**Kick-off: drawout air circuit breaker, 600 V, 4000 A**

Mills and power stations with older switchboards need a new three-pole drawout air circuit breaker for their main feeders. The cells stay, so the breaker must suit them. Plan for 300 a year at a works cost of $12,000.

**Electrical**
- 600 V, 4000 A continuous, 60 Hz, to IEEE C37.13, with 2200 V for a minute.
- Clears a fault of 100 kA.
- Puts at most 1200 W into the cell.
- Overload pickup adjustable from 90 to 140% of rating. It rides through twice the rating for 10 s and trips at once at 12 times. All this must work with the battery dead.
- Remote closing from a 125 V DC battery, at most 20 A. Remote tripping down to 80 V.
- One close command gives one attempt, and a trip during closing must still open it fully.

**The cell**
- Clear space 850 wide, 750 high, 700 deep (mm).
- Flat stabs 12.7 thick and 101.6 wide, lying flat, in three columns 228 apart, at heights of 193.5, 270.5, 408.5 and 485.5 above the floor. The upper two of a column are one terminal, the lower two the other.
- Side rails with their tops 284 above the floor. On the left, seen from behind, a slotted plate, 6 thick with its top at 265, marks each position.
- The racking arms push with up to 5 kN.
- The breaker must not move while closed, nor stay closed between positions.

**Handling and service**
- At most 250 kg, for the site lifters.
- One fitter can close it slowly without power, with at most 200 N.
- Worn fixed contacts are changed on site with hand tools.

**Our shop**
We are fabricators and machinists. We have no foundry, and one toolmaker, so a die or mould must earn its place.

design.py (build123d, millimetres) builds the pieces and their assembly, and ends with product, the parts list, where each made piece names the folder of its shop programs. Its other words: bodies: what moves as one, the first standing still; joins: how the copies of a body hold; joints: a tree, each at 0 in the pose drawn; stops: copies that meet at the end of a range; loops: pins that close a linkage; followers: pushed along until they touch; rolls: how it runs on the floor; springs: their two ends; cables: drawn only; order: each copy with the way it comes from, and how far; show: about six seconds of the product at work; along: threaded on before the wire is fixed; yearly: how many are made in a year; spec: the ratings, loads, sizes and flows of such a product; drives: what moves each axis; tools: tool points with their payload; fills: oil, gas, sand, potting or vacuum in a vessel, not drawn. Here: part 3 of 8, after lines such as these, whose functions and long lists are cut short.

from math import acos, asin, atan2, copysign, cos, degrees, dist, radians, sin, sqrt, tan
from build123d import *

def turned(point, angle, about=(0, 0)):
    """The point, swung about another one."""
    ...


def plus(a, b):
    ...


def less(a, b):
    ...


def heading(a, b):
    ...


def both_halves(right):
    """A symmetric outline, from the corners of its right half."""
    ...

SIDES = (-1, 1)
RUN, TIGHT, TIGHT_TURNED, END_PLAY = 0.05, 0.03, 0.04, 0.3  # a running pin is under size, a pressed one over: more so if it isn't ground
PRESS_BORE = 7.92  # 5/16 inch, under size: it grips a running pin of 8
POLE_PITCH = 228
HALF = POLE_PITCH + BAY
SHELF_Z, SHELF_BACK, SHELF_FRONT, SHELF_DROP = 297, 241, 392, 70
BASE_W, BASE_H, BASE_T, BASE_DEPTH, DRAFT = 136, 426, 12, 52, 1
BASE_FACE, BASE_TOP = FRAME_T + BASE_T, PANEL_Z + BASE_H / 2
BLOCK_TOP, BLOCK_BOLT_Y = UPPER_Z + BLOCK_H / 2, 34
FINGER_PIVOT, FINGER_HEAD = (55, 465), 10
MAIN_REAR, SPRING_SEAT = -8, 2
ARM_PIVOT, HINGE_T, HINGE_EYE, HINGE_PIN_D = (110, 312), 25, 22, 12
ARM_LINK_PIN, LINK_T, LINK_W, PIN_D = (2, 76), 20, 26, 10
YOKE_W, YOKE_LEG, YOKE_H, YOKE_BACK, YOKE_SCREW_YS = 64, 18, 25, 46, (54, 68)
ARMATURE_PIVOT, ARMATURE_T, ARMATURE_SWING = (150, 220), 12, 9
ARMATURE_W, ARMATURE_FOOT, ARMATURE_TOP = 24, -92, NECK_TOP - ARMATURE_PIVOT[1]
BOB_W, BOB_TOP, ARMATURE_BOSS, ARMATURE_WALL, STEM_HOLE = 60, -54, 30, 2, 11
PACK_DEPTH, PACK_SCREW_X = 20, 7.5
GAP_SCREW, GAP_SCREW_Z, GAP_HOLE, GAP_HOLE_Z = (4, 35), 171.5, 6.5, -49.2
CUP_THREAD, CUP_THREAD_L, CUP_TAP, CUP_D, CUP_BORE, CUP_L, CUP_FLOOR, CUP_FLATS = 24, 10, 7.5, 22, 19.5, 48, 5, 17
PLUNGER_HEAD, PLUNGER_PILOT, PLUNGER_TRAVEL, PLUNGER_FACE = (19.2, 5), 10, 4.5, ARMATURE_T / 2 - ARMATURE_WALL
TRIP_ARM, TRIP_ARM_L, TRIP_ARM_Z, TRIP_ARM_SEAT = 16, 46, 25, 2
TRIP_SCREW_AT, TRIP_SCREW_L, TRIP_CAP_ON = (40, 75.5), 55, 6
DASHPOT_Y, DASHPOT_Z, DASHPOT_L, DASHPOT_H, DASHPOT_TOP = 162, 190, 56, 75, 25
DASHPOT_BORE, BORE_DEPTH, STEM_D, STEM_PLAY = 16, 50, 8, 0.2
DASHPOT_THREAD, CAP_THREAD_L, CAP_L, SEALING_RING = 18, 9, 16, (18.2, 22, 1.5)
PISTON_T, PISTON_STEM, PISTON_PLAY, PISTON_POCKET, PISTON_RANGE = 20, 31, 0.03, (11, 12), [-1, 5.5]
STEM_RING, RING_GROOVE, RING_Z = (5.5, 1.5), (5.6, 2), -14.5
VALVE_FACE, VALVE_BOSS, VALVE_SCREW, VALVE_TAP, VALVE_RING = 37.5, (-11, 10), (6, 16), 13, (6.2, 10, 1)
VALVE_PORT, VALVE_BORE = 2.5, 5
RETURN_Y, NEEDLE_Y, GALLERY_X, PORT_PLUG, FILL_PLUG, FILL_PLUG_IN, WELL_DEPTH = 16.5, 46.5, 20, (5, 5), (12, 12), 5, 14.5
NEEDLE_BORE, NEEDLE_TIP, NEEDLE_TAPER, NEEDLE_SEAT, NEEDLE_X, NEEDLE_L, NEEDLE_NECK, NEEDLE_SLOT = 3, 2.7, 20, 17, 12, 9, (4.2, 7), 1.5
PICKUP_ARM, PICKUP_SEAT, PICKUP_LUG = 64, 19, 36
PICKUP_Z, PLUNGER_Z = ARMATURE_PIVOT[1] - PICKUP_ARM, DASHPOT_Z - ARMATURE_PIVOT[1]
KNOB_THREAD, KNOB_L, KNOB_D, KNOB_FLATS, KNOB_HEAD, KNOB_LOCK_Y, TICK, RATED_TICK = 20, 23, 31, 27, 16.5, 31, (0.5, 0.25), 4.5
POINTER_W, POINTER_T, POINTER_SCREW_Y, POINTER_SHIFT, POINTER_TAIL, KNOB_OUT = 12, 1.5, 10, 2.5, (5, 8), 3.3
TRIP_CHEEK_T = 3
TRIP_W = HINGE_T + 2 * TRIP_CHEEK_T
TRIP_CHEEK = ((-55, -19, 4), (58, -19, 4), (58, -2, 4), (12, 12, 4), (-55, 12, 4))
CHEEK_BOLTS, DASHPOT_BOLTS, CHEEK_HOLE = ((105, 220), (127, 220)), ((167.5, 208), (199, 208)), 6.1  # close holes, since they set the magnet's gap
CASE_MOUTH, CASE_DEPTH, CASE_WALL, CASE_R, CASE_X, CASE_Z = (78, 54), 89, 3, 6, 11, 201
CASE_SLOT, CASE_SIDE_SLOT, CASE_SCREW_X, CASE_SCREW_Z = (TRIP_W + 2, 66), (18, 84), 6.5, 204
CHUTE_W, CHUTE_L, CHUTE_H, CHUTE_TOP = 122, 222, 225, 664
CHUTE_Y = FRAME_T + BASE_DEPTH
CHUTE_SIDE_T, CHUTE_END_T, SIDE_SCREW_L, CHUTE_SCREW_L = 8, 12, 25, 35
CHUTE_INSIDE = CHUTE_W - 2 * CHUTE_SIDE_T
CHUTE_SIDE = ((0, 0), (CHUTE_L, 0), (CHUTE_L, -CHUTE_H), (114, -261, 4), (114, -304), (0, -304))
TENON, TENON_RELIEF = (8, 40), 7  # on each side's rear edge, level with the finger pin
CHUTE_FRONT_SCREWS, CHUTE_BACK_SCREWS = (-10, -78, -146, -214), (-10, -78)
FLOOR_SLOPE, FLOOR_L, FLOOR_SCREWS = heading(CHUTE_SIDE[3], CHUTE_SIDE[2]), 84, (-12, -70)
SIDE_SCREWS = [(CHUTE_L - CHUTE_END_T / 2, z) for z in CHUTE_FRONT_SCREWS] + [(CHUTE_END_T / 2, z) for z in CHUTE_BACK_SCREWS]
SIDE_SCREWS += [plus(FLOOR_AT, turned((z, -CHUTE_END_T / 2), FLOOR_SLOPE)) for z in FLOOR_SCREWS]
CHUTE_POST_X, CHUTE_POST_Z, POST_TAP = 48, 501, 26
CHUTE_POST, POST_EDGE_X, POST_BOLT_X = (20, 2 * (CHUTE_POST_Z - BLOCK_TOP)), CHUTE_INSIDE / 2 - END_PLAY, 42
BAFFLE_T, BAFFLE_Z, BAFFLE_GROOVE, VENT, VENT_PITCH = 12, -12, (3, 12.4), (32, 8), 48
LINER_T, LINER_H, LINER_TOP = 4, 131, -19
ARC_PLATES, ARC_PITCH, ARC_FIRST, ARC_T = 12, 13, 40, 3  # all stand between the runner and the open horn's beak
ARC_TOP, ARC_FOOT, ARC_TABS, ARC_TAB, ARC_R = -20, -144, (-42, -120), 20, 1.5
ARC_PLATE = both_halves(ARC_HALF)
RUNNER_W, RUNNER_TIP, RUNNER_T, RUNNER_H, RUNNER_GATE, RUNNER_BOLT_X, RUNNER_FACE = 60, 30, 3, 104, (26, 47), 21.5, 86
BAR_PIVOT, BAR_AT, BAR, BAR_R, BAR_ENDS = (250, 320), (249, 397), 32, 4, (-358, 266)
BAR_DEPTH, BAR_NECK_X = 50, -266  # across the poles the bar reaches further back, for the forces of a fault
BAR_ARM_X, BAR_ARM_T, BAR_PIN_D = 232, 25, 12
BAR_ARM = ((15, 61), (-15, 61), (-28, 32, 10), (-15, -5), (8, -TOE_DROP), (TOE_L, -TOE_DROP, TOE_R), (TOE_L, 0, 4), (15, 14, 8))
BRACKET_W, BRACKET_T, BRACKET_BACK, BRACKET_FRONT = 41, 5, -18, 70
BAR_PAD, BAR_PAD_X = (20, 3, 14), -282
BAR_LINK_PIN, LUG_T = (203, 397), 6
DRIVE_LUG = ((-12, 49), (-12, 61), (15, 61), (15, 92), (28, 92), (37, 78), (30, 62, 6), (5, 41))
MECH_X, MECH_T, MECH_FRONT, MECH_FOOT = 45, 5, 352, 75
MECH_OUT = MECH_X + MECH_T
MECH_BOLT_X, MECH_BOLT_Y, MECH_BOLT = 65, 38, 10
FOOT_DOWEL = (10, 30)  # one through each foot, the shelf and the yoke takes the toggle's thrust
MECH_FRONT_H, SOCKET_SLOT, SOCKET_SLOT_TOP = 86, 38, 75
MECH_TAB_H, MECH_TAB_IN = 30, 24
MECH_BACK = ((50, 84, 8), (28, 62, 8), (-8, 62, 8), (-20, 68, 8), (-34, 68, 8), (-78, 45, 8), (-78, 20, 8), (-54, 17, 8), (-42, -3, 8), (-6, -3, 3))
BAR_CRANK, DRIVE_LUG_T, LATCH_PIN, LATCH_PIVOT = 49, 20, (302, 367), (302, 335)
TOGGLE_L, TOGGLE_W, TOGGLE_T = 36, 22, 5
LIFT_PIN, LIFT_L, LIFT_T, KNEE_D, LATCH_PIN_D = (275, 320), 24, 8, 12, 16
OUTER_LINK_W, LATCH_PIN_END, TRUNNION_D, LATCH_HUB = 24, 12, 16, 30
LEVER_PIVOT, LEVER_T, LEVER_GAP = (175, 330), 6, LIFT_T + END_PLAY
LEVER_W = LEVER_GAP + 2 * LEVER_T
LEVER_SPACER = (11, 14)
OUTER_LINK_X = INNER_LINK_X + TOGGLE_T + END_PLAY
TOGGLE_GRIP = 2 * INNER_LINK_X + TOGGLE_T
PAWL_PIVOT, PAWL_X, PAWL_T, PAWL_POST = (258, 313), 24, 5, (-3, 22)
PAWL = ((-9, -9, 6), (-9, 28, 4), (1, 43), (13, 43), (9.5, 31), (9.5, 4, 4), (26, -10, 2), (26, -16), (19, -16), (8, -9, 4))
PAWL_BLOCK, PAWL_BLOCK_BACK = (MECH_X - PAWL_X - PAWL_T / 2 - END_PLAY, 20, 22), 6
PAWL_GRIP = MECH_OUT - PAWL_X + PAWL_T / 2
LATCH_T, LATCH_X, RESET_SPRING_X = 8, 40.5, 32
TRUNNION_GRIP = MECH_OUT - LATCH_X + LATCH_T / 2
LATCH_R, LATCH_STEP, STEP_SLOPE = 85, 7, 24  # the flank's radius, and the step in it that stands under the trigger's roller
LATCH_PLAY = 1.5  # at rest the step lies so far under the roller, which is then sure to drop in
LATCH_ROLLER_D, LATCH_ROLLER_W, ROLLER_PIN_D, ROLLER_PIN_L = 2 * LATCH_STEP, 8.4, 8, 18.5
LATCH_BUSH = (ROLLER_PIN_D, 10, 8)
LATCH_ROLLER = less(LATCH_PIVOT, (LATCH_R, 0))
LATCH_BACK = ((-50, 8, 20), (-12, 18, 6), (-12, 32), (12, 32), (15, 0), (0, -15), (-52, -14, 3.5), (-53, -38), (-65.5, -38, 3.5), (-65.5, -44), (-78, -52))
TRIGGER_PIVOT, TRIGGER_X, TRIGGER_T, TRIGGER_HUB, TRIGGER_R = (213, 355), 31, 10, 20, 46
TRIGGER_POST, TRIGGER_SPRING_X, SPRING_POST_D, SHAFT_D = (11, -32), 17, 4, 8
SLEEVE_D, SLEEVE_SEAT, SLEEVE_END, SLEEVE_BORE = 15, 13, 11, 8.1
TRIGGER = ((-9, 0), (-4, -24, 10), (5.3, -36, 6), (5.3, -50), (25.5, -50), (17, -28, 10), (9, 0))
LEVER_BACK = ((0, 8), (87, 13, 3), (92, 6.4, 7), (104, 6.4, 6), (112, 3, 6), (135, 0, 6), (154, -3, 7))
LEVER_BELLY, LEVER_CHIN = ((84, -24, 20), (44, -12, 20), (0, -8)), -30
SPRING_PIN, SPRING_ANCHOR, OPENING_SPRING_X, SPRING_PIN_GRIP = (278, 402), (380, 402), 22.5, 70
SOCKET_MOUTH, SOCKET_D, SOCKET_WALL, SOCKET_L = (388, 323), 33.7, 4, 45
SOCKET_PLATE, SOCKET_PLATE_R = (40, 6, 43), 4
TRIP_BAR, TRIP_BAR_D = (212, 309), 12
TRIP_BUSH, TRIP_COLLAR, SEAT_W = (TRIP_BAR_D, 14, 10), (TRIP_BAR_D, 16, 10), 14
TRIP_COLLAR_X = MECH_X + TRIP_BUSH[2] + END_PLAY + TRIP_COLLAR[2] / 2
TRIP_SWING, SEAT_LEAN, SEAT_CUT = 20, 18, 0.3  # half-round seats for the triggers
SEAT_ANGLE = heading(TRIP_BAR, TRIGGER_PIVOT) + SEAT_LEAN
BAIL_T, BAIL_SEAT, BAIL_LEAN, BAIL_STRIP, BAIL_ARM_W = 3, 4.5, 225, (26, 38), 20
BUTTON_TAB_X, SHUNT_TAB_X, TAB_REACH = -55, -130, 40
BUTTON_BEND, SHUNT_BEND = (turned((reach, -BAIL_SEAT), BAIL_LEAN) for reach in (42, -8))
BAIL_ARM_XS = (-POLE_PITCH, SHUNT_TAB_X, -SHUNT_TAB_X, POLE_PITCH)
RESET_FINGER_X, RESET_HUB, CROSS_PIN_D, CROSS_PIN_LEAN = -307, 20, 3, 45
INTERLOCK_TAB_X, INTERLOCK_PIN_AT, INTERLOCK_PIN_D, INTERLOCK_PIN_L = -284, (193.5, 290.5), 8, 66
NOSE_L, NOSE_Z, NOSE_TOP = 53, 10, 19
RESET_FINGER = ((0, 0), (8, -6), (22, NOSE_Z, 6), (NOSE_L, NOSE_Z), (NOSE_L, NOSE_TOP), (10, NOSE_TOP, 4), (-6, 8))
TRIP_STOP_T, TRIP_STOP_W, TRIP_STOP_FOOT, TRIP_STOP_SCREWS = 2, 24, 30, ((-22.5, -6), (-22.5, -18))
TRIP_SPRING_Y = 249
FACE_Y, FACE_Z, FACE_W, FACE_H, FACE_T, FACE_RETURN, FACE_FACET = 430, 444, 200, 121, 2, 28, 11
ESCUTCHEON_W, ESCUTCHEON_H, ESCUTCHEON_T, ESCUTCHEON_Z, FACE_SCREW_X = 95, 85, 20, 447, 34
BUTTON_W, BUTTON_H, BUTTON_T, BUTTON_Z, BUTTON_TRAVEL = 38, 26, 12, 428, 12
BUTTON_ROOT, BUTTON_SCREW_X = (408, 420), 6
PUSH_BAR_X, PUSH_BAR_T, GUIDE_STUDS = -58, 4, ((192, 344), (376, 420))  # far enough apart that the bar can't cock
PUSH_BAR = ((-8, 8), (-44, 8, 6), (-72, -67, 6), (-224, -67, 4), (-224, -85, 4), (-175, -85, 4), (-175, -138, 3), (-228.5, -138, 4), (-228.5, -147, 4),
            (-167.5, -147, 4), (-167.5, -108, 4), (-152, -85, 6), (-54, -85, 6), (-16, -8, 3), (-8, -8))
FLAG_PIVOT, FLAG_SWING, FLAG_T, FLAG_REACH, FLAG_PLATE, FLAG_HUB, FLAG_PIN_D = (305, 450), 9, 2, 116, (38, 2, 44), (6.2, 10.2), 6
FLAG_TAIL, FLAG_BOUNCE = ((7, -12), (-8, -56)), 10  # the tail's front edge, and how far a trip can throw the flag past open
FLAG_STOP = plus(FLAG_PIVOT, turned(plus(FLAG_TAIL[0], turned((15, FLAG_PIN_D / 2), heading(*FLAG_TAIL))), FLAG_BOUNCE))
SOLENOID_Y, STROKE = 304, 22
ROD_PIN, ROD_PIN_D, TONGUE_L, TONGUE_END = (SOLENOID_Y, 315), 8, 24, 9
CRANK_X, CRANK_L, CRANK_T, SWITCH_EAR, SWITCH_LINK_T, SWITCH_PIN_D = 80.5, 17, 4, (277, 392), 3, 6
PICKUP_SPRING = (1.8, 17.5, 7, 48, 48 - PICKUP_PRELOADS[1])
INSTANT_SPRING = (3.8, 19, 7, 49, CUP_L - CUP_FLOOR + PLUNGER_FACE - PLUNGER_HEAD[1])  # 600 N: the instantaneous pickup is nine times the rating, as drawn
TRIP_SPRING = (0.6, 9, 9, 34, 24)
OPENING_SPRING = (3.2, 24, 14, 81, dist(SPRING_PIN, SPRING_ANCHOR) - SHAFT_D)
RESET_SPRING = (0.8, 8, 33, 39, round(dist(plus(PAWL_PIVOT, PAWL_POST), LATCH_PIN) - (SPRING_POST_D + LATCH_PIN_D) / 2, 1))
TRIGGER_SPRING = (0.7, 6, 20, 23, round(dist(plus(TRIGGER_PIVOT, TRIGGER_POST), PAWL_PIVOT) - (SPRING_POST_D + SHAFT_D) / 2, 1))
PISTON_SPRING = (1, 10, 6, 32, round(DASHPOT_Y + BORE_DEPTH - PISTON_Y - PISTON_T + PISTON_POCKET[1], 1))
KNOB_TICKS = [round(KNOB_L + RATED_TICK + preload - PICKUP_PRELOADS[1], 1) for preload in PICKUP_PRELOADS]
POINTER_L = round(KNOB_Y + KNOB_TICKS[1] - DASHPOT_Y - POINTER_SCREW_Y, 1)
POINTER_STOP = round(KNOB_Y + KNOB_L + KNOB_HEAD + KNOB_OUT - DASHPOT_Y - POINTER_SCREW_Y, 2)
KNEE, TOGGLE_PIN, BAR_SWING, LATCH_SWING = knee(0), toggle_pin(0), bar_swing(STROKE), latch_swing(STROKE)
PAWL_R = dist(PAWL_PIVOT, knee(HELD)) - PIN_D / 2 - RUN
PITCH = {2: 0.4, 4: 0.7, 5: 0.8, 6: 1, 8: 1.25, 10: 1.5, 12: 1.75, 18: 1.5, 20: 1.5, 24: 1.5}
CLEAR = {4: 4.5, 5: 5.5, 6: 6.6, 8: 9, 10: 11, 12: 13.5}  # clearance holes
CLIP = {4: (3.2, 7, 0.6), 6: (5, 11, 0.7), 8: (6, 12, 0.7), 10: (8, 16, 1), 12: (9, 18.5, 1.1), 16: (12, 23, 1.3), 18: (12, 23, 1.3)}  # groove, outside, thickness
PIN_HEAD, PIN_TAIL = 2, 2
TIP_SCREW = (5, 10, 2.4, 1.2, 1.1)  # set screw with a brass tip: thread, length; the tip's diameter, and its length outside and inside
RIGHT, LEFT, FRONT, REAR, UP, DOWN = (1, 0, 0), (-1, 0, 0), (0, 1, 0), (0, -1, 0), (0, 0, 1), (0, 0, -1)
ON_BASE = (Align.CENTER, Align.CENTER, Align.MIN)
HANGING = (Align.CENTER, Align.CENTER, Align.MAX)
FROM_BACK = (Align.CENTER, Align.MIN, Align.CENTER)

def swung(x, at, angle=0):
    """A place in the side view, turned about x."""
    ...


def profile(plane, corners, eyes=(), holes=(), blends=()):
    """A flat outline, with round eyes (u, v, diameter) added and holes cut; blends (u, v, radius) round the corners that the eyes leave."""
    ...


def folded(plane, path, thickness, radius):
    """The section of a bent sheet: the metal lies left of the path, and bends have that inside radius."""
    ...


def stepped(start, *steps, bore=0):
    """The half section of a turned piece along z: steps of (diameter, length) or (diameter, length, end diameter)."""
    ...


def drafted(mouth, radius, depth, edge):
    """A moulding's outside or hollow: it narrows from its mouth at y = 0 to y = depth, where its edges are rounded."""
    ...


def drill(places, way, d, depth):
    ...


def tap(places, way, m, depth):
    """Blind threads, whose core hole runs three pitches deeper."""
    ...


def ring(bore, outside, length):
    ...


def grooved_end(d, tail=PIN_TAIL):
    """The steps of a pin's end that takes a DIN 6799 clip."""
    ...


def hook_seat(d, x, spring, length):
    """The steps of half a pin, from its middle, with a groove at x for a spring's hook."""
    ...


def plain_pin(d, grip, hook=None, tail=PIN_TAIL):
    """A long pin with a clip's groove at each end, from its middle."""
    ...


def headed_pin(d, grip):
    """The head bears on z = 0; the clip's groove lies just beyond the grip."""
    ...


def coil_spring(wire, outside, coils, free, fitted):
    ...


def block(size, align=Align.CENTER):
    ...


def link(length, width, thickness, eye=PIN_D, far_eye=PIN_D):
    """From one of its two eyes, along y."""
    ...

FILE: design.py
def make_armature():
    """The lever that carries the laminated pack. From its pivot, as it stands when pulled in. Its bob evens out the magnet's 120 beats a second."""
    x = ARMATURE_W / 2
    right = ((BOB_W / 2, ARMATURE_FOOT, 6), (BOB_W / 2, BOB_TOP, 6), (x, BOB_TOP, 6), (x, ARMATURE_TOP))
    necks = [(s * x, PLUNGER_Z + t * sqrt(ARMATURE_BOSS**2 / 4 - x**2), 6) for s in SIDES for t in SIDES]
    holes = [(0, TRIP_ARM_Z, CLEAR[6]), (0, PLUNGER_Z, STEM_HOLE), (0, GAP_HOLE_Z, GAP_HOLE)]
    with BuildPart() as armature:
        extrude(profile(Plane.XZ, both_halves(right), [(0, PLUNGER_Z, ARMATURE_BOSS)], holes, necks), ARMATURE_T / 2, both=True)
        with Locations((0, ARMATURE_T / 2, TRIP_ARM_Z)):
            Box(ARMATURE_W, 2 * TRIP_ARM_SEAT, TRIP_ARM + 2 * RUN, mode=Mode.SUBTRACT)
        for d, depth in ((CUP_THREAD - PITCH[CUP_THREAD], ARMATURE_T - ARMATURE_WALL), (CUP_THREAD, CUP_TAP)):
            drill([(0, -ARMATURE_T / 2, PLUNGER_Z)], FRONT, d, depth)
        drill([(-x, 0, 0)], RIGHT, 6, ARMATURE_W)
        drill([(0, ARMATURE_T / 2, -PICKUP_ARM)], REAR, PICKUP_SEAT, SPRING_SEAT)
        tap([(s * PACK_SCREW_X, 0, ARMATURE_TOP) for s in SIDES], DOWN, 4, 12)
    return armature.part


def make_instantaneous_plunger():
    """From its face, which bears on the piston's stem. In an overload it moves as one with the armature;
    in a short circuit its spring gives, and the armature trips the breaker without waiting for the oil."""
    with BuildPart() as plunger:
        revolve(stepped(0, (PLUNGER_HEAD[0] - 1, 0.5, PLUNGER_HEAD[0]), (PLUNGER_HEAD[0], PLUNGER_HEAD[1] - 0.5),
                        (PLUNGER_PILOT, INSTANT_SPRING[4] - PLUNGER_TRAVEL - 1), (PLUNGER_PILOT, 1, PLUNGER_PILOT - 2)), Axis.Z)
    return plunger.part


def cup_blank():
    with BuildPart() as blank:
        revolve(stepped(0, (CUP_D, 1, CUP_THREAD), (CUP_THREAD, CUP_THREAD_L - 1), (CUP_D, CUP_L - CUP_THREAD_L)), Axis.Z)
        drill([(0, 0, 0)], UP, CUP_BORE, CUP_L - CUP_FLOOR)
    return blank.part


def make_instantaneous_cup():
    """From its mouth. It is screwed in on the test set, with a spanner from below, until the instantaneous pickup is right, and then locked."""
    with BuildPart() as cup:
        add(cup_blank())
        with Locations(*[(s * (CUP_FLATS + CUP_D) / 2, 0, CUP_L) for s in SIDES]):
            Box(CUP_D, CUP_D, CUP_FLOOR - 1, align=HANGING, mode=Mode.SUBTRACT)
    return cup.part


def make_instantaneous_spring():
    return coil_spring(*INSTANT_SPRING)


def make_armature_pack():
    """Laminated like the yoke, since it carries the same alternating flux. From the armature's top."""
    x, face = YOKE_W / 2, -ARMATURE_T / 2
    right = ((x, face), (x, face + PACK_DEPTH / 2, 3), (x - YOKE_LEG, face + PACK_DEPTH, 3))
    with BuildPart() as pack:
        extrude(profile(Plane.XY, both_halves(right), holes=[(s * PACK_SCREW_X, 0, CLEAR[4]) for s in SIDES]), YOKE_H)
    return pack.part


def make_trip_arm():
    with BuildPart() as arm:
        Box(TRIP_ARM, TRIP_ARM_L, TRIP_ARM, align=FROM_BACK)
        tap([(0, 0, 0)], FRONT, 6, 17)
        with Locations((0, TRIP_SCREW_AT[0] - ARMATURE_T / 2 + TRIP_ARM_SEAT)):
            Hole(3)
    return arm.part


def make_trip_cheek():
    holes = [(0, 0, 6)] + [(*less(at, ARMATURE_PIVOT), CHEEK_HOLE) for at in CHEEK_BOLTS + DASHPOT_BOLTS]
    with BuildPart() as cheek:
        extrude(profile(Plane.YZ, TRIP_CHEEK, holes=holes), TRIP_CHEEK_T / 2, both=True)
    return cheek.part


def make_armature_pin():
    return plain_pin(6, TRIP_W)


def make_dashpot():
    """From the mouth of its cylinder. Oil that the piston drives past the needle goes back behind it through the gallery. The bore is honed.
    It is filled under vacuum to the floor of the well on top, whose air takes up the stem and the oil's swelling. The pickup spring lies in the lug."""
    x, foot, (under, over) = HINGE_T / 2, DASHPOT_TOP - DASHPOT_H, VALVE_BOSS
    section = ((-x, foot), (x, foot), (x, under), (VALVE_FACE, under), (VALVE_FACE, over), (x, over), (x, DASHPOT_TOP), (-x, DASHPOT_TOP))
    pickup, screw, plug = PICKUP_Z - DASHPOT_Z, (VALVE_SCREW[0], VALVE_TAP), (PORT_PLUG[0], PORT_PLUG[1] + 2)
    cap_core, knob_core, gallery, well = (m - PITCH[m] for m in (DASHPOT_THREAD, KNOB_THREAD, PORT_PLUG[0], FILL_PLUG[0]))
    bores = (  # mouth, way, and steps of diameter and depth
        ((0, 0, 0), FRONT, (DASHPOT_THREAD, CAP_THREAD_L), (cap_core, CAP_THREAD_L + 2.5), (DASHPOT_BORE, BORE_DEPTH)),
        ((0, PICKUP_LUG, pickup), REAR, (KNOB_THREAD, KNOB_L), (knob_core, PICKUP_LUG)),
        ((VALVE_FACE, NEEDLE_Y, 0), LEFT, screw, (VALVE_BORE, VALVE_FACE - NEEDLE_SEAT), (NEEDLE_BORE, VALVE_FACE)),
        ((VALVE_FACE, RETURN_Y, 0), LEFT, plug, (gallery, VALVE_FACE)),
        ((GALLERY_X, 0, 0), FRONT, plug, (gallery, NEEDLE_Y)),
        ((0, RETURN_Y, DASHPOT_TOP), DOWN, (FILL_PLUG[0], FILL_PLUG_IN + 3), (well, WELL_DEPTH), (VALVE_PORT, DASHPOT_TOP)))
    with BuildPart() as pot:
        extrude(profile(Plane.XZ, section), -DASHPOT_L)
        with Locations((0, PICKUP_LUG, under)):
            Box(HINGE_T, DASHPOT_L, DASHPOT_H, align=(Align.CENTER, Align.MIN, Align.MAX), mode=Mode.SUBTRACT)
        for mouth, way, *steps in bores:
            for d, depth in steps:
                drill([mouth], way, d, depth)
        drill([(0, y, pickup) for y in (POINTER_SCREW_Y, KNOB_LOCK_Y)], DOWN, TIP_SCREW[0], DASHPOT_H)
        tap([(0, 0, GAP_SCREW_Z - DASHPOT_Z)], FRONT, GAP_SCREW[0], 12)
        tap([(s * CASE_SCREW_X, DASHPOT_L, CASE_SCREW_Z - DASHPOT_Z) for s in SIDES], REAR, 4, 8.5)
        drill([(-x, *less(at, (DASHPOT_Y, DASHPOT_Z))) for at in DASHPOT_BOLTS], RIGHT, CHEEK_HOLE, HINGE_T)
    return pot.part


def make_dashpot_cap():
    """From the face that bears on its sealing ring. Its pilot centres it in the cylinder; the stem's O-ring enters by the chamfer."""
    root, pilot = DASHPOT_THREAD - 2.5, DASHPOT_BORE - RUN
    with BuildPart() as cap:
        revolve(stepped(-3, (23, 0.5, 24), (24, 2.5), (root, 2.5), (DASHPOT_THREAD, 4.5), (DASHPOT_THREAD, 1, pilot), (pilot, CAP_L - 8.5), (pilot, 0.5, pilot - 1), bore=STEM_D), Axis.Z)
        chamfer(cap.edges().filter_by(GeomType.CIRCLE).group_by(Axis.Z)[-1].sort_by(SortBy.RADIUS)[0], 0.8)
        with Locations(*[(s * 15.5, 0, 0) for s in SIDES]):
            Box(10, 24, 3, align=HANGING, mode=Mode.SUBTRACT)
    return cap.part


def make_dashpot_piston():
    """From its rear face. It is ground, and long, so that the needle passes nearly all the oil. It has no valve:
    it creeps on under the alternating pull, and creeps back in some minutes, as the overloaded cable cools."""
    stem, rim, (root, width) = STEM_D - STEM_PLAY, DASHPOT_BORE - PISTON_PLAY, RING_GROOVE
    steps = ((stem - 2, 1, stem), (stem, PISTON_STEM + RING_Z - width / 2 - 1), (root, width), (stem, -RING_Z - width / 2), (rim, PISTON_T - 0.5), (rim, 0.5, rim - 1))
    with BuildPart() as piston:
        revolve(stepped(-PISTON_STEM, *steps), Axis.Z)
        drill([(0, 0, PISTON_T)], DOWN, *PISTON_POCKET)
    return piston.part


def needle_blank():
    m, length = VALVE_SCREW
    with BuildPart() as blank:
        revolve(stepped(0, (NEEDLE_TIP, NEEDLE_L, NEEDLE_TIP + NEEDLE_L / NEEDLE_TAPER), NEEDLE_NECK, (m, length - 0.6), (m, 0.6, m - 1.2)), Axis.Z)
    return blank.part


def make_delay_needle():
    """From its tip. Its taper shuts the port when it is screwed home; one turn open, as drawn, gives 20 s at twice the rating."""
    with BuildPart() as needle:
        add(needle_blank())
        with Locations((0, 0, NEEDLE_L + NEEDLE_NECK[1] + VALVE_SCREW[1])):
            Box(2 * VALVE_SCREW[0], NEEDLE_SLOT, 2 * NEEDLE_SLOT, mode=Mode.SUBTRACT)
    return needle.part


def make_piston_spring():
    return coil_spring(*PISTON_SPRING)


def make_pickup_spring():
    return coil_spring(*PICKUP_SPRING)


def make_pickup_knob():
    """From its tip. An insulating thumbwheel under the case, turned from the side or from below; five rings on its rim are the pickup scale."""
    with BuildPart() as knob:
        revolve(stepped(0, (KNOB_THREAD - 2, 1, KNOB_THREAD), (KNOB_THREAD, KNOB_L - 4), (KNOB_THREAD - 2.5, 3), (KNOB_D, KNOB_HEAD - 1), (KNOB_D, 1, KNOB_D - 2)), Axis.Z)
        for z in KNOB_TICKS:
            revolve(stepped(z - TICK[0] / 2, (KNOB_D, TICK[0]), bore=KNOB_D - 2 * TICK[1]), Axis.Z, mode=Mode.SUBTRACT)
        with Locations(*[(s * (KNOB_FLATS + KNOB_D) / 2, 0, KNOB_L) for s in SIDES]):
            Box(KNOB_D, KNOB_D, KNOB_HEAD, align=ON_BASE, mode=Mode.SUBTRACT)
    return knob.part


def make_pickup_pointer():
    """From its screw. Its shoulder is the scale's index: on the test set it is slid to the ring of the current at which the breaker trips.
    Its upturned tail stops the knob before the spring comes loose."""
    x, lock, (tail, height) = POINTER_W / 2, KNOB_LOCK_Y - POINTER_SCREW_Y, POINTER_TAIL
    with BuildPart() as pointer:
        extrude(folded(Plane.YZ, ((POINTER_STOP, height), (POINTER_STOP, 0), (-8, 0)), POINTER_T, POINTER_T), x, both=True)
        with Locations(*[(s * (x + tail / 2), POINTER_L) for s in SIDES]):
            Box(POINTER_W, POINTER_L, 3 * height, align=FROM_BACK, mode=Mode.SUBTRACT)
        with BuildSketch(), Locations((0, lock / 2)):
            SlotCenterToCenter(lock + 2 * POINTER_SHIFT, TIP_SCREW[0] + END_PLAY, rotation=90)
        extrude(amount=-POINTER_T, mode=Mode.SUBTRACT)
    return pointer.part


def trip_case_outside():
    return drafted(CASE_MOUTH, CASE_R, CASE_DEPTH, CASE_WALL + 1)


def make_trip_case():
    """From the middle of its mouth. It covers the live dashpot toward the solenoid; cheeks, lug and the valves' caps stand in its slots."""
    def slot(plane, width, end):
        return profile(plane, both_halves(((width / 2 + end * tan(radians(DRAFT)), 0), (width / 2, end, 1))))

    with BuildPart() as case:
        add(trip_case_outside())
        add(drafted([side - 2 * CASE_WALL for side in CASE_MOUTH], CASE_R - CASE_WALL, CASE_DEPTH - CASE_WALL, 1), mode=Mode.SUBTRACT)
        extrude(slot(Plane((-CASE_X, 0, 0), x_dir=RIGHT, z_dir=UP), *CASE_SLOT), CASE_MOUTH[1], both=True, mode=Mode.SUBTRACT)
        extrude(slot(Plane((0, 0, DASHPOT_Z - CASE_Z), x_dir=DOWN, z_dir=RIGHT), *CASE_SIDE_SLOT), CASE_MOUTH[0], mode=Mode.SUBTRACT)
        drill([(s * CASE_SCREW_X - CASE_X, CASE_DEPTH, CASE_SCREW_Z - CASE_Z) for s in SIDES], REAR, CLEAR[4], CASE_WALL)
    return case.part


# ---------------------------------------------------------------- arc chutes, each piece from the chute's top


def make_chute_side():
    """Its tenon lies in the notch of the base's cheek, and holds the chute down against the arc's pressure."""
    (reach, height), z = TENON, FINGER_PIVOT[1] - CHUTE_TOP
    corners = (*CHUTE_SIDE, (0, z - height / 2), (-reach, z - height / 2, 1), (-reach, z + height / 2, 1), (0, z + height / 2))
    holes = [(*at, CLEAR[4]) for at in SIDE_SCREWS] + [(0, z + s * (height + TENON_RELIEF) / 2, TENON_RELIEF) for s in SIDES]
    with BuildPart() as side:
        extrude(profile(Plane.YZ, corners, holes=holes), CHUTE_SIDE_T / 2, both=True)
    return side.part


def chute_board(height, screws):
    """A board between the chute's sides, whose screws go into its edges."""
    with BuildPart() as board:
        Box(CHUTE_INSIDE, CHUTE_END_T, height, align=(Align.CENTER, Align.MIN, Align.MAX))
        for s in SIDES:
            tap([(s * CHUTE_INSIDE / 2, CHUTE_END_T / 2, z) for z in screws], (-s, 0, 0), 4, SIDE_SCREW_L - CHUTE_SIDE_T + 1)
    return board.part


def chute_end(height, screws, inner_face):
    depth, width = BAFFLE_GROOVE
    with BuildPart() as end:
        add(chute_board(height, screws))
        with Locations((0, inner_face, BAFFLE_Z)):
            Box(CHUTE_INSIDE, 2 * depth, width, mode=Mode.SUBTRACT)
    return end.part


def make_chute_front():
    with BuildPart() as front:
        add(chute_end(CHUTE_H, CHUTE_FRONT_SCREWS, 0))
        drill([(s * CHUTE_POST_X, 0, CHUTE_POST_Z - CHUTE_TOP) for s in SIDES], FRONT, CLEAR[6], CHUTE_END_T)
    return front.part


def make_chute_back():
    return chute_end(CHUTE_TOP - BASE_TOP + 0.7, CHUTE_BACK_SCREWS, CHUTE_END_T)


def make_chute_floor():
    """It keeps the arc's gas from the crossbar and the operator."""
    return chute_board(FLOOR_L, FLOOR_SCREWS)


def make_chute_baffle():
    """It lies in the grooves of front and back, and bears 2.8 bar. Its vents stand over the plates, so that the gas turns and cools before it leaves."""
    with BuildPart() as baffle:
        Box(CHUTE_INSIDE - 2 * END_PLAY, CHUTE_L - 2 * (CHUTE_END_T - BAFFLE_GROOVE[0] + END_PLAY), BAFFLE_T)
        with BuildSketch(), Locations(*[(s * VENT_PITCH / 2, ARC_FIRST + k * ARC_PITCH - CHUTE_L / 2) for k in range(ARC_PLATES) for s in SIDES]):
            SlotOverall(*VENT)
        extrude(amount=BAFFLE_T, both=True, mode=Mode.SUBTRACT)
    return baffle.part


def make_chute_liner():
    with BuildPart() as liner:
        with Locations((0, 0, LINER_TOP)):
            Box(LINER_T, CHUTE_L - 2 * CHUTE_END_T - 1, LINER_H, align=HANGING)
        with BuildSketch(Plane.YZ), Locations(*[(ARC_FIRST + k * ARC_PITCH - CHUTE_L / 2, z) for k in range(ARC_PLATES) for z in ARC_TABS]):
            SlotOverall(ARC_TAB + 2.4, ARC_T + 0.3, rotation=90)
        extrude(amount=LINER_T, both=True, mode=Mode.SUBTRACT)
    return liner.part


def make_arc_plate():
    with BuildPart() as plate:
        extrude(profile(Plane.XZ, ARC_PLATE), ARC_T / 2, both=True)
    return plate.part


def make_arc_runner():
    """From between its bolts on the upper block. It stands astride the arcing fingers, and takes the arc's rear root up to the plates."""
    face, (gate, lintel) = RUNNER_FACE - BLOCK_BOLT_Y, RUNNER_GATE
    right = ((gate / 2, lintel, 3), (gate / 2, 0), (RUNNER_W / 2, 0), (RUNNER_W / 2, lintel + 10, 10), (RUNNER_TIP / 2, RUNNER_H, 6))
    with BuildPart() as runner:
        extrude(folded(Plane.YZ, ((-10, 0), (face, 0), (face, RUNNER_H)), RUNNER_T, RUNNER_T), RUNNER_W / 2, both=True)
        extrude(profile(Plane.XZ, both_halves(right)), face, both=True, mode=Mode.INTERSECT)
        drill([(s * RUNNER_BOLT_X, 0, 0) for s in SIDES], UP, CLEAR[8], RUNNER_T)
    return runner.part


def make_chute_post():
    """The right one, from the base's face on the axis of the chute's screw. It ties the chute's front to the upper block, and is turned over for the left."""
    (width, height), length = CHUTE_POST, CHUTE_Y + CHUTE_L - CHUTE_END_T - BASE_FACE
    with BuildPart() as post:
        with Locations((POST_EDGE_X - CHUTE_POST_X - width / 2, 0)):
            Box(width, length, height, align=FROM_BACK)
        tap([(0, length, 0)], REAR, 6, POST_TAP)
        with Locations((POST_BOLT_X - CHUTE_POST_X, BLOCK_BOLT_Y - BASE_FACE)):
            Hole(CLEAR[8] / 2)
    return post.part


# ---------------------------------------------------------------- crossbar; arms and lugs from its pivot


def make_crossbar():
    """From the middle of its left end, which is square, and stands over the interlock lever."""
    with BuildPart() as bar:
        with BuildSketch(Plane.YZ), Locations(((BAR - BAR_DEPTH) / 2, 0)):
            RectangleRounded(BAR_DEPTH, BAR, BAR_R)
        extrude(amount=BAR_ENDS[1] - BAR_ENDS[0])
        with Locations((0, -BAR / 2)):
            Box(BAR_NECK_X - BAR_ENDS[0], BAR, BAR, align=(Align.MIN, Align.MAX, Align.CENTER), mode=Mode.SUBTRACT)
    return bar.part


def make_crossbar_arm():
    """Its toe presses the damper's rod squarely with its rounded end, and comes to rest on the buffer."""
    with BuildPart() as arm:
        extrude(profile(Plane.YZ, BAR_ARM, [(0, 0, 32)], [(0, 0, BAR_PIN_D)]), BAR_ARM_T / 2, both=True)
    return arm.part


def make_link_lug():
    """From its eye."""
    root = BAR_AT[0] + BAR / 2 - BAR_DEPTH - BAR_LINK_PIN[0]
    with BuildPart() as lug:
        extrude(profile(Plane.YZ, ((-12, -12, 11), (root, -12), (root, 12), (-12, 12, 11)), holes=[(0, 0, PIN_D)]), LUG_T / 2, both=True)
    return lug.part


def make_drive_lug():
    toggle, spring = less(TOGGLE_PIN, BAR_PIVOT), less(SPRING_PIN, BAR_PIVOT)
    with BuildPart() as lug:
        extrude(profile(Plane.YZ, DRIVE_LUG, [(*toggle, TOGGLE_W), (*spring, 20)], [(*toggle, PIN_D), (*spring, PRESS_BORE)]), DRIVE_LUG_T / 2, both=True)
    return lug.part


def make_switch_ear():
    """From its eye, which takes the auxiliary switch's link."""
    root = BAR_AT[0] + BAR / 2 - SWITCH_EAR[0]
    with BuildPart() as ear:
        extrude(profile(Plane.YZ, ((0, -7), (0, 7), (root, 7), (root, -7)), [(0, 0, 14)], [(0, 0, SWITCH_PIN_D)]), CRANK_T / 2, both=True)
    return ear.part


def make_crossbar_pad():
    return block(BAR_PAD, FROM_BACK)

def make_crossbar_pin():
    return headed_pin(BAR_PIN_D, BRACKET_W)


def make_spring_pin():
    """Its middle is pressed into the drive lug; its clips keep the hooks on when the crossbar strikes the buffers."""
    return plain_pin(SHAFT_D, SPRING_PIN_GRIP, (OPENING_SPRING_X, OPENING_SPRING))


def make_opening_spring():
    return coil_spring(*OPENING_SPRING)


# ---------------------------------------------------------------- mechanism


def mechanism_side(left):
    """From the middle of the shelf's rear top edge, with a foot bent outward and a tab for the faceplate bent inward: a cold-forming grade."""
    origin = (SHELF_BACK, SHELF_Z)
    front, bend = MECH_FRONT - SHELF_BACK, 2 * MECH_T + 1
    face, tab = less((FACE_Y - FACE_T, ESCUTCHEON_Z), origin)
    top, under = tab + MECH_TAB_H / 2, tab - MECH_TAB_H / 2
    corners = ((0, bend), (front, bend), (front, MECH_FRONT_H), (150, 92, 5), (150, under, 3), (face - bend, under), (face - bend, top), (50, top, 8),
               *MECH_BACK, (-6, bend + 3, 2.5), (0, bend + 3, 2.5))
    holes = [(LEVER_PIVOT, PIN_D), (TRIP_BAR, TRIP_BUSH[1]), (LATCH_PIVOT, TRUNNION_D), (FLAG_PIVOT, FLAG_PIN_D), (FLAG_STOP, FLAG_PIN_D), (ROD_PIN, ROD_PIN_D + 1)]
    holes += [(at, SHAFT_D) for at in (PAWL_PIVOT, TRIGGER_PIVOT, SPRING_ANCHOR)]
    holes += [(at, 6) for at in GUIDE_STUDS if left]
    with BuildPart() as side:
        extrude(profile(Plane.YZ.offset(MECH_X), corners), MECH_T)
        extrude(folded(Plane.XZ, ((MECH_X, bend), (MECH_X, 0), (MECH_FOOT, 0)), MECH_T, MECH_T), -front)
        extrude(folded(Plane.XY.offset(under), ((MECH_OUT, face - bend), (MECH_OUT, face), (MECH_TAB_IN, face)), MECH_T, MECH_T), MECH_TAB_H)
        for at, d in holes:
            drill([(MECH_X, *less(at, origin))], RIGHT, d, MECH_T)
        drill([(MECH_BOLT_X, SOLENOID_Y + s * MECH_BOLT_Y - SHELF_BACK, 0) for s in SIDES], UP, CLEAR[MECH_BOLT], MECH_T)
        drill([(MECH_BOLT_X, SOLENOID_Y - SHELF_BACK, 0)], UP, FOOT_DOWEL[0], MECH_T)
        drill([(FACE_SCREW_X, face, tab)], REAR, 5, MECH_T)
        if left:
            mirror(about=Plane.YZ, mode=Mode.REPLACE)
    return side.part


def make_left_mechanism_side():
    return mechanism_side(True)


def make_right_mechanism_side():
    return mechanism_side(False)


def make_mechanism_front():
    right = [(30, 2), (30, 17, 5), (MECH_X, 17), (MECH_X, 62), (30, 62, 8), (30, MECH_FRONT_H)]
    with BuildPart() as plate:
        extrude(profile(Plane.XZ, both_halves(right), holes=[(-35, 25, 5), (-35, 50, 10)]), MECH_T)
        with BuildSketch(Plane.XZ):
            SlotOverall(2 * SOCKET_SLOT_TOP, SOCKET_SLOT, rotation=90)
        extrude(amount=MECH_T, mode=Mode.SUBTRACT)
    return plate.part


def make_lever_cheek():
    """From the closing lever's pivot. The push rod's pin runs in its slot, and the socket's plate is welded to its end."""
    end, top = SOCKET_MOUTH[0] - SOCKET_L - SOCKET_PLATE[1] - LEVER_PIVOT[0], LEVER_CHIN + SOCKET_PLATE[2]
    corners = (*LEVER_BACK, (end - 2, top), (end, top), (end, LEVER_CHIN, 3), *LEVER_BELLY)
    with BuildPart() as cheek:
        extrude(profile(Plane.YZ, corners, [(0, 0, 22)], [(0, 0, PIN_D), (*less(LIFT_PIN, LEVER_PIVOT), PIN_D)]), LEVER_T / 2, both=True)
        with BuildSketch(Plane.YZ), Locations(less(ROD_PIN, LEVER_PIVOT)):
            SlotCenterToCenter(3, ROD_PIN_D + 0.2, rotation=heading(LEVER_PIVOT, ROD_PIN))
        extrude(amount=LEVER_T, both=True, mode=Mode.SUBTRACT)
    return cheek.part


def make_lever_hub():
    return ring(PIN_D + 0.2, 18, LEVER_GAP)


def make_lever_spacer():
    """It centres the closing lever between the frame's sides."""
    return ring(*LEVER_SPACER, round(MECH_X - LEVER_W / 2 - END_PLAY, 1))


def make_lift_link():
    return link(LIFT_L, TOGGLE_W, LIFT_T, KNEE_D)


def make_lift_pin():
    return headed_pin(PIN_D, LEVER_W)


def make_handle_socket():
    """One-inch pipe, for a closing bar of 25, which passes 3 under the faceplate at the top of the stroke."""
    return ring(SOCKET_D - 2 * SOCKET_WALL, SOCKET_D, SOCKET_L)


def make_socket_plate():
    """From the middle of its front lower edge. The socket is welded to it all round, and both cheeks over their whole height."""
    with BuildPart() as plate:
        Box(*SOCKET_PLATE, align=(Align.CENTER, Align.MAX, Align.MIN))
        fillet(plate.edges().filter_by(Axis.Y), SOCKET_PLATE_R)
        drill([(0, 0, SOCKET_MOUTH[1] - LEVER_PIVOT[1] - LEVER_CHIN)], REAR, 6, SOCKET_PLATE[1])  # drains the plating bath
    return plate.part


def make_lever_pin():
    return plain_pin(PIN_D, 2 * MECH_OUT)


def make_inner_link():
    return link(TOGGLE_L, TOGGLE_W, TOGGLE_T, KNEE_D)


def make_outer_link():
    return link(TOGGLE_L, OUTER_LINK_W, TOGGLE_T, PIN_D, LATCH_PIN_D)


def make_toggle_pin():
    return plain_pin(PIN_D, TOGGLE_GRIP)


def make_knee_pin():
    """From its middle. Its ends are pressed through the outer links, and land on the pawls."""
    shoulder = OUTER_LINK_X - TOGGLE_T / 2
    with BuildPart() as pin:
        revolve(stepped(0, (KNEE_D - RUN, shoulder), (PIN_D + TIGHT, PAWL_X + PAWL_T / 2 - shoulder), (PIN_D + TIGHT, 1, PIN_D - 1)), Axis.Z)
        mirror(about=Plane.XY)
    return pin.part


def make_latch_plate():
    """From its trunnion. Its foot stands on the shelf and its step under the roller; once tripped, its flank holds the roller aside until it is back."""
    land, slope = LATCH_STEP - LATCH_R, radians(STEP_SLOPE)
    root = (land, LATCH_STEP * tan(slope) - (LATCH_ROLLER_D / 2 + LATCH_PLAY) / cos(slope))
    corners = (*LATCH_BACK, plus(root, turned((-3 * LATCH_STEP, 0), STEP_SLOPE)), (*root, 3.5), (land, 2, 1))
    pin = less(LATCH_PIN, LATCH_PIVOT)
    with BuildPart() as plate:
        extrude(profile(Plane.YZ, corners, [(0, 0, LATCH_HUB), (*pin, OUTER_LINK_W)], [(0, 0, TRUNNION_D), (*pin, LATCH_PIN_END)]), LATCH_T / 2, both=True)
        Cylinder(LATCH_R, LATCH_T, rotation=(0, -90, 0), mode=Mode.INTERSECT)
    return plate.part


def make_trigger():
    """From its shaft. The latch tries to cam its roller aside, and the trip bar holds its tail with a tenth of that force."""
    holes = [(0, 0, SLEEVE_SEAT), (*less(LATCH_ROLLER, TRIGGER_PIVOT), PRESS_BORE), (*TRIGGER_POST, SPRING_POST_D)]
    with BuildPart() as trigger:
        extrude(profile(Plane.YZ, TRIGGER, [(0, 0, TRIGGER_HUB)], holes), TRIGGER_T / 2, both=True)
        Cylinder(TRIGGER_R, TRIGGER_T, rotation=(0, -90, 0), mode=Mode.INTERSECT)
    return trigger.part


def make_trigger_sleeve():
    """From its middle. The triggers are pressed up to its shoulders on the bench, a rod through their posts' holes keeping them in line; it runs between the frame's sides."""
    shoulder, seat = TRIGGER_X - TRIGGER_T / 2, SLEEVE_SEAT + TIGHT_TURNED
    with BuildPart() as sleeve:
        revolve(stepped(0, (SLEEVE_D, shoulder), (seat, TRIGGER_T - 1), (seat, 1, SLEEVE_END), (SLEEVE_END, MECH_X - END_PLAY / 2 - shoulder - TRIGGER_T), bore=SLEEVE_BORE), Axis.Z)
        mirror(about=Plane.XY)
    return sleeve.part


def make_trigger_shaft():
    return plain_pin(SHAFT_D, 2 * MECH_OUT)


def make_latch_roller():
    """It runs on a PTFE-lined bush, so that the latch cams it aside even when the oil has dried."""
    with BuildPart() as roller:
        Cylinder(LATCH_ROLLER_D / 2, LATCH_ROLLER_W, align=ON_BASE)
        chamfer(roller.edges().filter_by(GeomType.CIRCLE), 0.3)
        Hole(LATCH_BUSH[1] / 2)
    return roller.part


def make_roller_pin():
    """Plain, with no shoulder to crack at. It is pressed through the trigger; the frame's side keeps the roller on it."""
    with BuildPart() as pin:
        Cylinder((ROLLER_PIN_D - RUN) / 2, ROLLER_PIN_L, align=ON_BASE)
        chamfer(pin.edges().filter_by(GeomType.CIRCLE), 0.3)
    return pin.part


def make_trigger_spring():
    return coil_spring(*TRIGGER_SPRING)


def make_latch_pin():
    end = LATCH_PIN_END + TIGHT
    with BuildPart() as pin:
        revolve(stepped(0, *hook_seat(LATCH_PIN_D, RESET_SPRING_X, RESET_SPRING, LATCH_X - LATCH_T / 2), (end, LATCH_T - 0.5), (end, 0.5, end - 0.5)), Axis.Z)
        mirror(about=Plane.XY)
    return pin.part


def make_latch_trunnion():
    return headed_pin(TRUNNION_D, TRUNNION_GRIP)


def make_holding_pawl():
    """The prop that keeps the toggle up. From its shaft, about which its head is curved, so that the knee can't push it out; its toe rests on the shelf."""
    with BuildPart() as pawl:
        extrude(profile(Plane.YZ, PAWL, holes=[(0, 0, SHAFT_D), (*PAWL_POST, SPRING_POST_D)]), PAWL_T / 2, both=True)
        Cylinder(PAWL_R, PAWL_T, rotation=(0, 90, 0), mode=Mode.INTERSECT)
    return pawl.part


def make_pawl_block():
    """From its eye. It stands on the shelf close beside the pawl and takes its load, so that the shaft is hardly bent."""
    with BuildPart() as piece:
        with Locations((0, -PAWL_BLOCK_BACK, SHELF_Z - PAWL_PIVOT[1])):
            Box(*PAWL_BLOCK, align=(Align.CENTER, Align.MIN, Align.MIN))
        drill([(-PAWL_BLOCK[0] / 2, 0, 0)], RIGHT, SHAFT_D, PAWL_BLOCK[0])
    return piece.part


def make_pawl_shaft():
    """From under its head, outside the frame. Each pawl turns freely on its own; the grooves for clip and hook lie in the idle end."""
    d, (groove, _, thickness), hook = SHAFT_D - RUN, CLIP[SHAFT_D], TRIGGER_SPRING[0] + 0.5
    grip, seat = PAWL_GRIP + END_PLAY, thickness + RUN
    land = MECH_OUT - TRIGGER_SPRING_X - hook / 2 - grip - seat
    with BuildPart() as pin:
        revolve(stepped(-PIN_HEAD, (SHAFT_D + 4, PIN_HEAD), (d, grip), (groove, seat), (d, land), (groove, hook), *grooved_end(SHAFT_D)[1:]), Axis.Z)
    return pin.part


def make_reset_spring():
    return coil_spring(*RESET_SPRING)


def make_anchor_pin():
    return plain_pin(SHAFT_D, 2 * MECH_OUT, (OPENING_SPRING_X, OPENING_SPRING))


def make_trip_bar():
    """Two half-round seats hold the triggers; four flats carry the bail."""
    with BuildPart() as bar:
        with BuildSketch(Plane.YZ.rotated((BAIL_LEAN - 90, 0, 0))):
            Circle((TRIP_BAR_D - RUN) / 2)
        extrude(amount=HALF, both=True)
        with Locations(*[swung(s * TRIGGER_X, (0, 0), SEAT_ANGLE) * Pos(0, -SEAT_CUT, 0) for s in SIDES]):
            Box(SEAT_W, TRIP_BAR_D, 2 * TRIP_BAR_D, align=FROM_BACK, mode=Mode.SUBTRACT)
        with Locations(*[swung(x, (0, 0), BAIL_LEAN) * Pos(0, 0, -BAIL_SEAT) for x in BAIL_ARM_XS]):
            Box(BAIL_ARM_W + 2, TRIP_BAR_D, TRIP_BAR_D, align=HANGING, mode=Mode.SUBTRACT)
            Cylinder(2, 2 * TRIP_BAR_D, mode=Mode.SUBTRACT)
        with Locations(*[swung(x, (0, 0), CROSS_PIN_LEAN) for x in (RESET_FINGER_X, -TRIP_COLLAR_X, TRIP_COLLAR_X)]):
            Cylinder(CROSS_PIN_D / 2, 2 * TRIP_BAR_D, mode=Mode.SUBTRACT)
    return bar.part


def make_trip_collar():
    """From its middle. One is pinned on each side of the mechanism, and keeps the seats under the triggers."""
    bore, outside, length = TRIP_COLLAR
    with BuildPart() as collar:
        Cylinder(outside / 2, length)
        Hole(bore / 2)
        drill([(0, -outside / 2, 0)], FRONT, CROSS_PIN_D, outside)
    return collar.part


def make_trip_bail():
    """From the trip bar's axis. The three trip screws and the interlock's pin lift it, the button pushes one tab and the shunt trip pulls the other."""
    root, tongue, inner, outer = (turned((reach, -BAIL_SEAT), BAIL_LEAN) for reach in (-7, 16, *BAIL_STRIP))
    parts = [((POLE_PITCH + INTERLOCK_TAB_X) / 2, POLE_PITCH - INTERLOCK_TAB_X + BAIL_ARM_W, (outer, inner))]
    parts += [(x, BAIL_ARM_W, (outer, tongue)) for x in (0, INTERLOCK_TAB_X)]
    parts += [(BUTTON_TAB_X, BAIL_ARM_W, ((BUTTON_BEND[0], -TAB_REACH), BUTTON_BEND, inner))]
    parts += [(x, BAIL_ARM_W, (outer, SHUNT_BEND, (SHUNT_BEND[0], TAB_REACH)) if x == SHUNT_TAB_X else (outer, root)) for x in BAIL_ARM_XS]
    with BuildPart() as bail:
        for x, width, path in parts:
            extrude(folded(Plane.YZ.offset(x), path, BAIL_T, BAIL_T), width / 2, both=True)
        with Locations(*[swung(x, (0, 0), BAIL_LEAN) for x in BAIL_ARM_XS]):
            Hole(CLEAR[4] / 2)
    return bail.part


def make_reset_finger():
    """The trip bar's spring sits under its nose, and holds it up against the trip stop."""
    with BuildPart() as finger:
        extrude(profile(Plane.YZ, RESET_FINGER, [(0, 0, RESET_HUB)], [(0, 0, TRIP_BAR_D)]), RESET_HUB / 2, both=True)
        with Locations(Rot(CROSS_PIN_LEAN, 0, 0)):
            Hole(CROSS_PIN_D / 2)
        drill([(0, *less((TRIP_SPRING_Y, SHELF_Z), TRIP_BAR))], UP, TRIP_SPRING[1] + 2, TRIP_SPRING[4])
    return finger.part


def make_trip_stop():
    """From the shelf under the end of the finger's nose. The trip bar rests against it, which sets how deep its seats hold the triggers."""
    side, top = RESET_HUB / 2, TRIP_BAR[1] + NOSE_TOP - SHELF_Z
    path = ((-TRIP_STOP_FOOT, 0), (-side - TRIP_STOP_T, 0), (-side - TRIP_STOP_T, top), (side, top))
    with BuildPart() as stop:
        extrude(folded(Plane.XZ, path, TRIP_STOP_T, TRIP_STOP_T), TRIP_STOP_W)
        drill([(x, y, 0) for x, y in TRIP_STOP_SCREWS], UP, CLEAR[4], TRIP_STOP_T)
    return stop.part


def make_trip_spring():
    return coil_spring(*TRIP_SPRING)


def make_push_bar():
    """From the button's root. It runs outside the frame and down behind the shelf to the trip bail."""
    with BuildPart() as bar:
        extrude(profile(Plane.YZ.offset(PUSH_BAR_X), PUSH_BAR), PUSH_BAR_T)
        extrude(folded(Plane.XY, ((14, 0), (PUSH_BAR_X, 0), (PUSH_BAR_X, -2 * PUSH_BAR_T - 1)), PUSH_BAR_T, PUSH_BAR_T), PUSH_BAR[0][1], both=True)
        with BuildSketch(Plane.YZ.offset(PUSH_BAR_X)), Locations(*[plus(less(at, BUTTON_ROOT), (BUTTON_TRAVEL / 2, 0)) for at in GUIDE_STUDS]):
            SlotOverall(BUTTON_TRAVEL + 6, 6.2)
        extrude(amount=PUSH_BAR_T, mode=Mode.SUBTRACT)
        drill([(s * BUTTON_SCREW_X, 0, 0) for s in SIDES], REAR, CLEAR[4], PUSH_BAR_T)
    return bar.part


def make_guide_stud():
    collar = -PUSH_BAR_X - PUSH_BAR_T - MECH_OUT - 0.2
    with BuildPart() as stud:
        revolve(stepped(-MECH_T, (5.5, 0.5, 6 + TIGHT_TURNED), (6 + TIGHT_TURNED, MECH_T - 0.5), (12, collar), (6 - RUN, PUSH_BAR_T + 0.2 + END_PLAY), *grooved_end(6)), Axis.Z)
    return stud.part


def make_trip_button():
    """From its root. The stem passes under the flag."""
    face, z = less((FACE_Y + ESCUTCHEON_T - 1, BUTTON_Z), BUTTON_ROOT)
    with BuildPart() as button:
        with BuildSketch(Plane.XZ.offset(-face)), Locations((0, z)):
            RectangleRounded(BUTTON_W, BUTTON_H, 2)
        extrude(amount=BUTTON_T)
        chamfer(button.edges().group_by(Axis.Y)[-1], 1)
        Box(24, face - BUTTON_T, BUTTON_H - 2 * z, align=FROM_BACK)
        tap([(s * BUTTON_SCREW_X, 0, 0) for s in SIDES], FRONT, 4, 10)
    return button.part


def make_flag_arm():
    """From its pivot. The open crossbar holds its tail; otherwise it falls until its heel meets the anchor pin. A pin before the tail catches it on a trip."""
    heel_y, heel_z = plus(turned(less(SPRING_ANCHOR, FLAG_PIVOT), FLAG_SWING), (0, 4))
    tail = SPRING_PIN[0] + 10 - FLAG_PIVOT[0]
    corners = ((tail, FLAG_TAIL[1][1], 2), (tail, -36, 5), (-10, 11, 5), (15, 11), (FLAG_REACH, 29), (FLAG_REACH, 13), (heel_y + 4, 3, 3),
               (heel_y + 4, heel_z, 1), (heel_y - 7, heel_z, 1), (heel_y - 12, -4, 3), (*FLAG_TAIL[0], 3), (*FLAG_TAIL[1], 2))
    with BuildPart() as arm:
        extrude(profile(Plane.YZ, corners, holes=[(0, 0, FLAG_HUB[1] + 0.2)]), FLAG_T / 2, both=True)
    return arm.part


def make_flag_plate():
    return block(FLAG_PLATE, FROM_BACK)


def make_flag_hub():
    """Eighth-inch pipe."""
    return ring(*FLAG_HUB, 2 * MECH_X - 1)


def make_flag_pin():
    return plain_pin(FLAG_PIN_D, 2 * MECH_OUT)
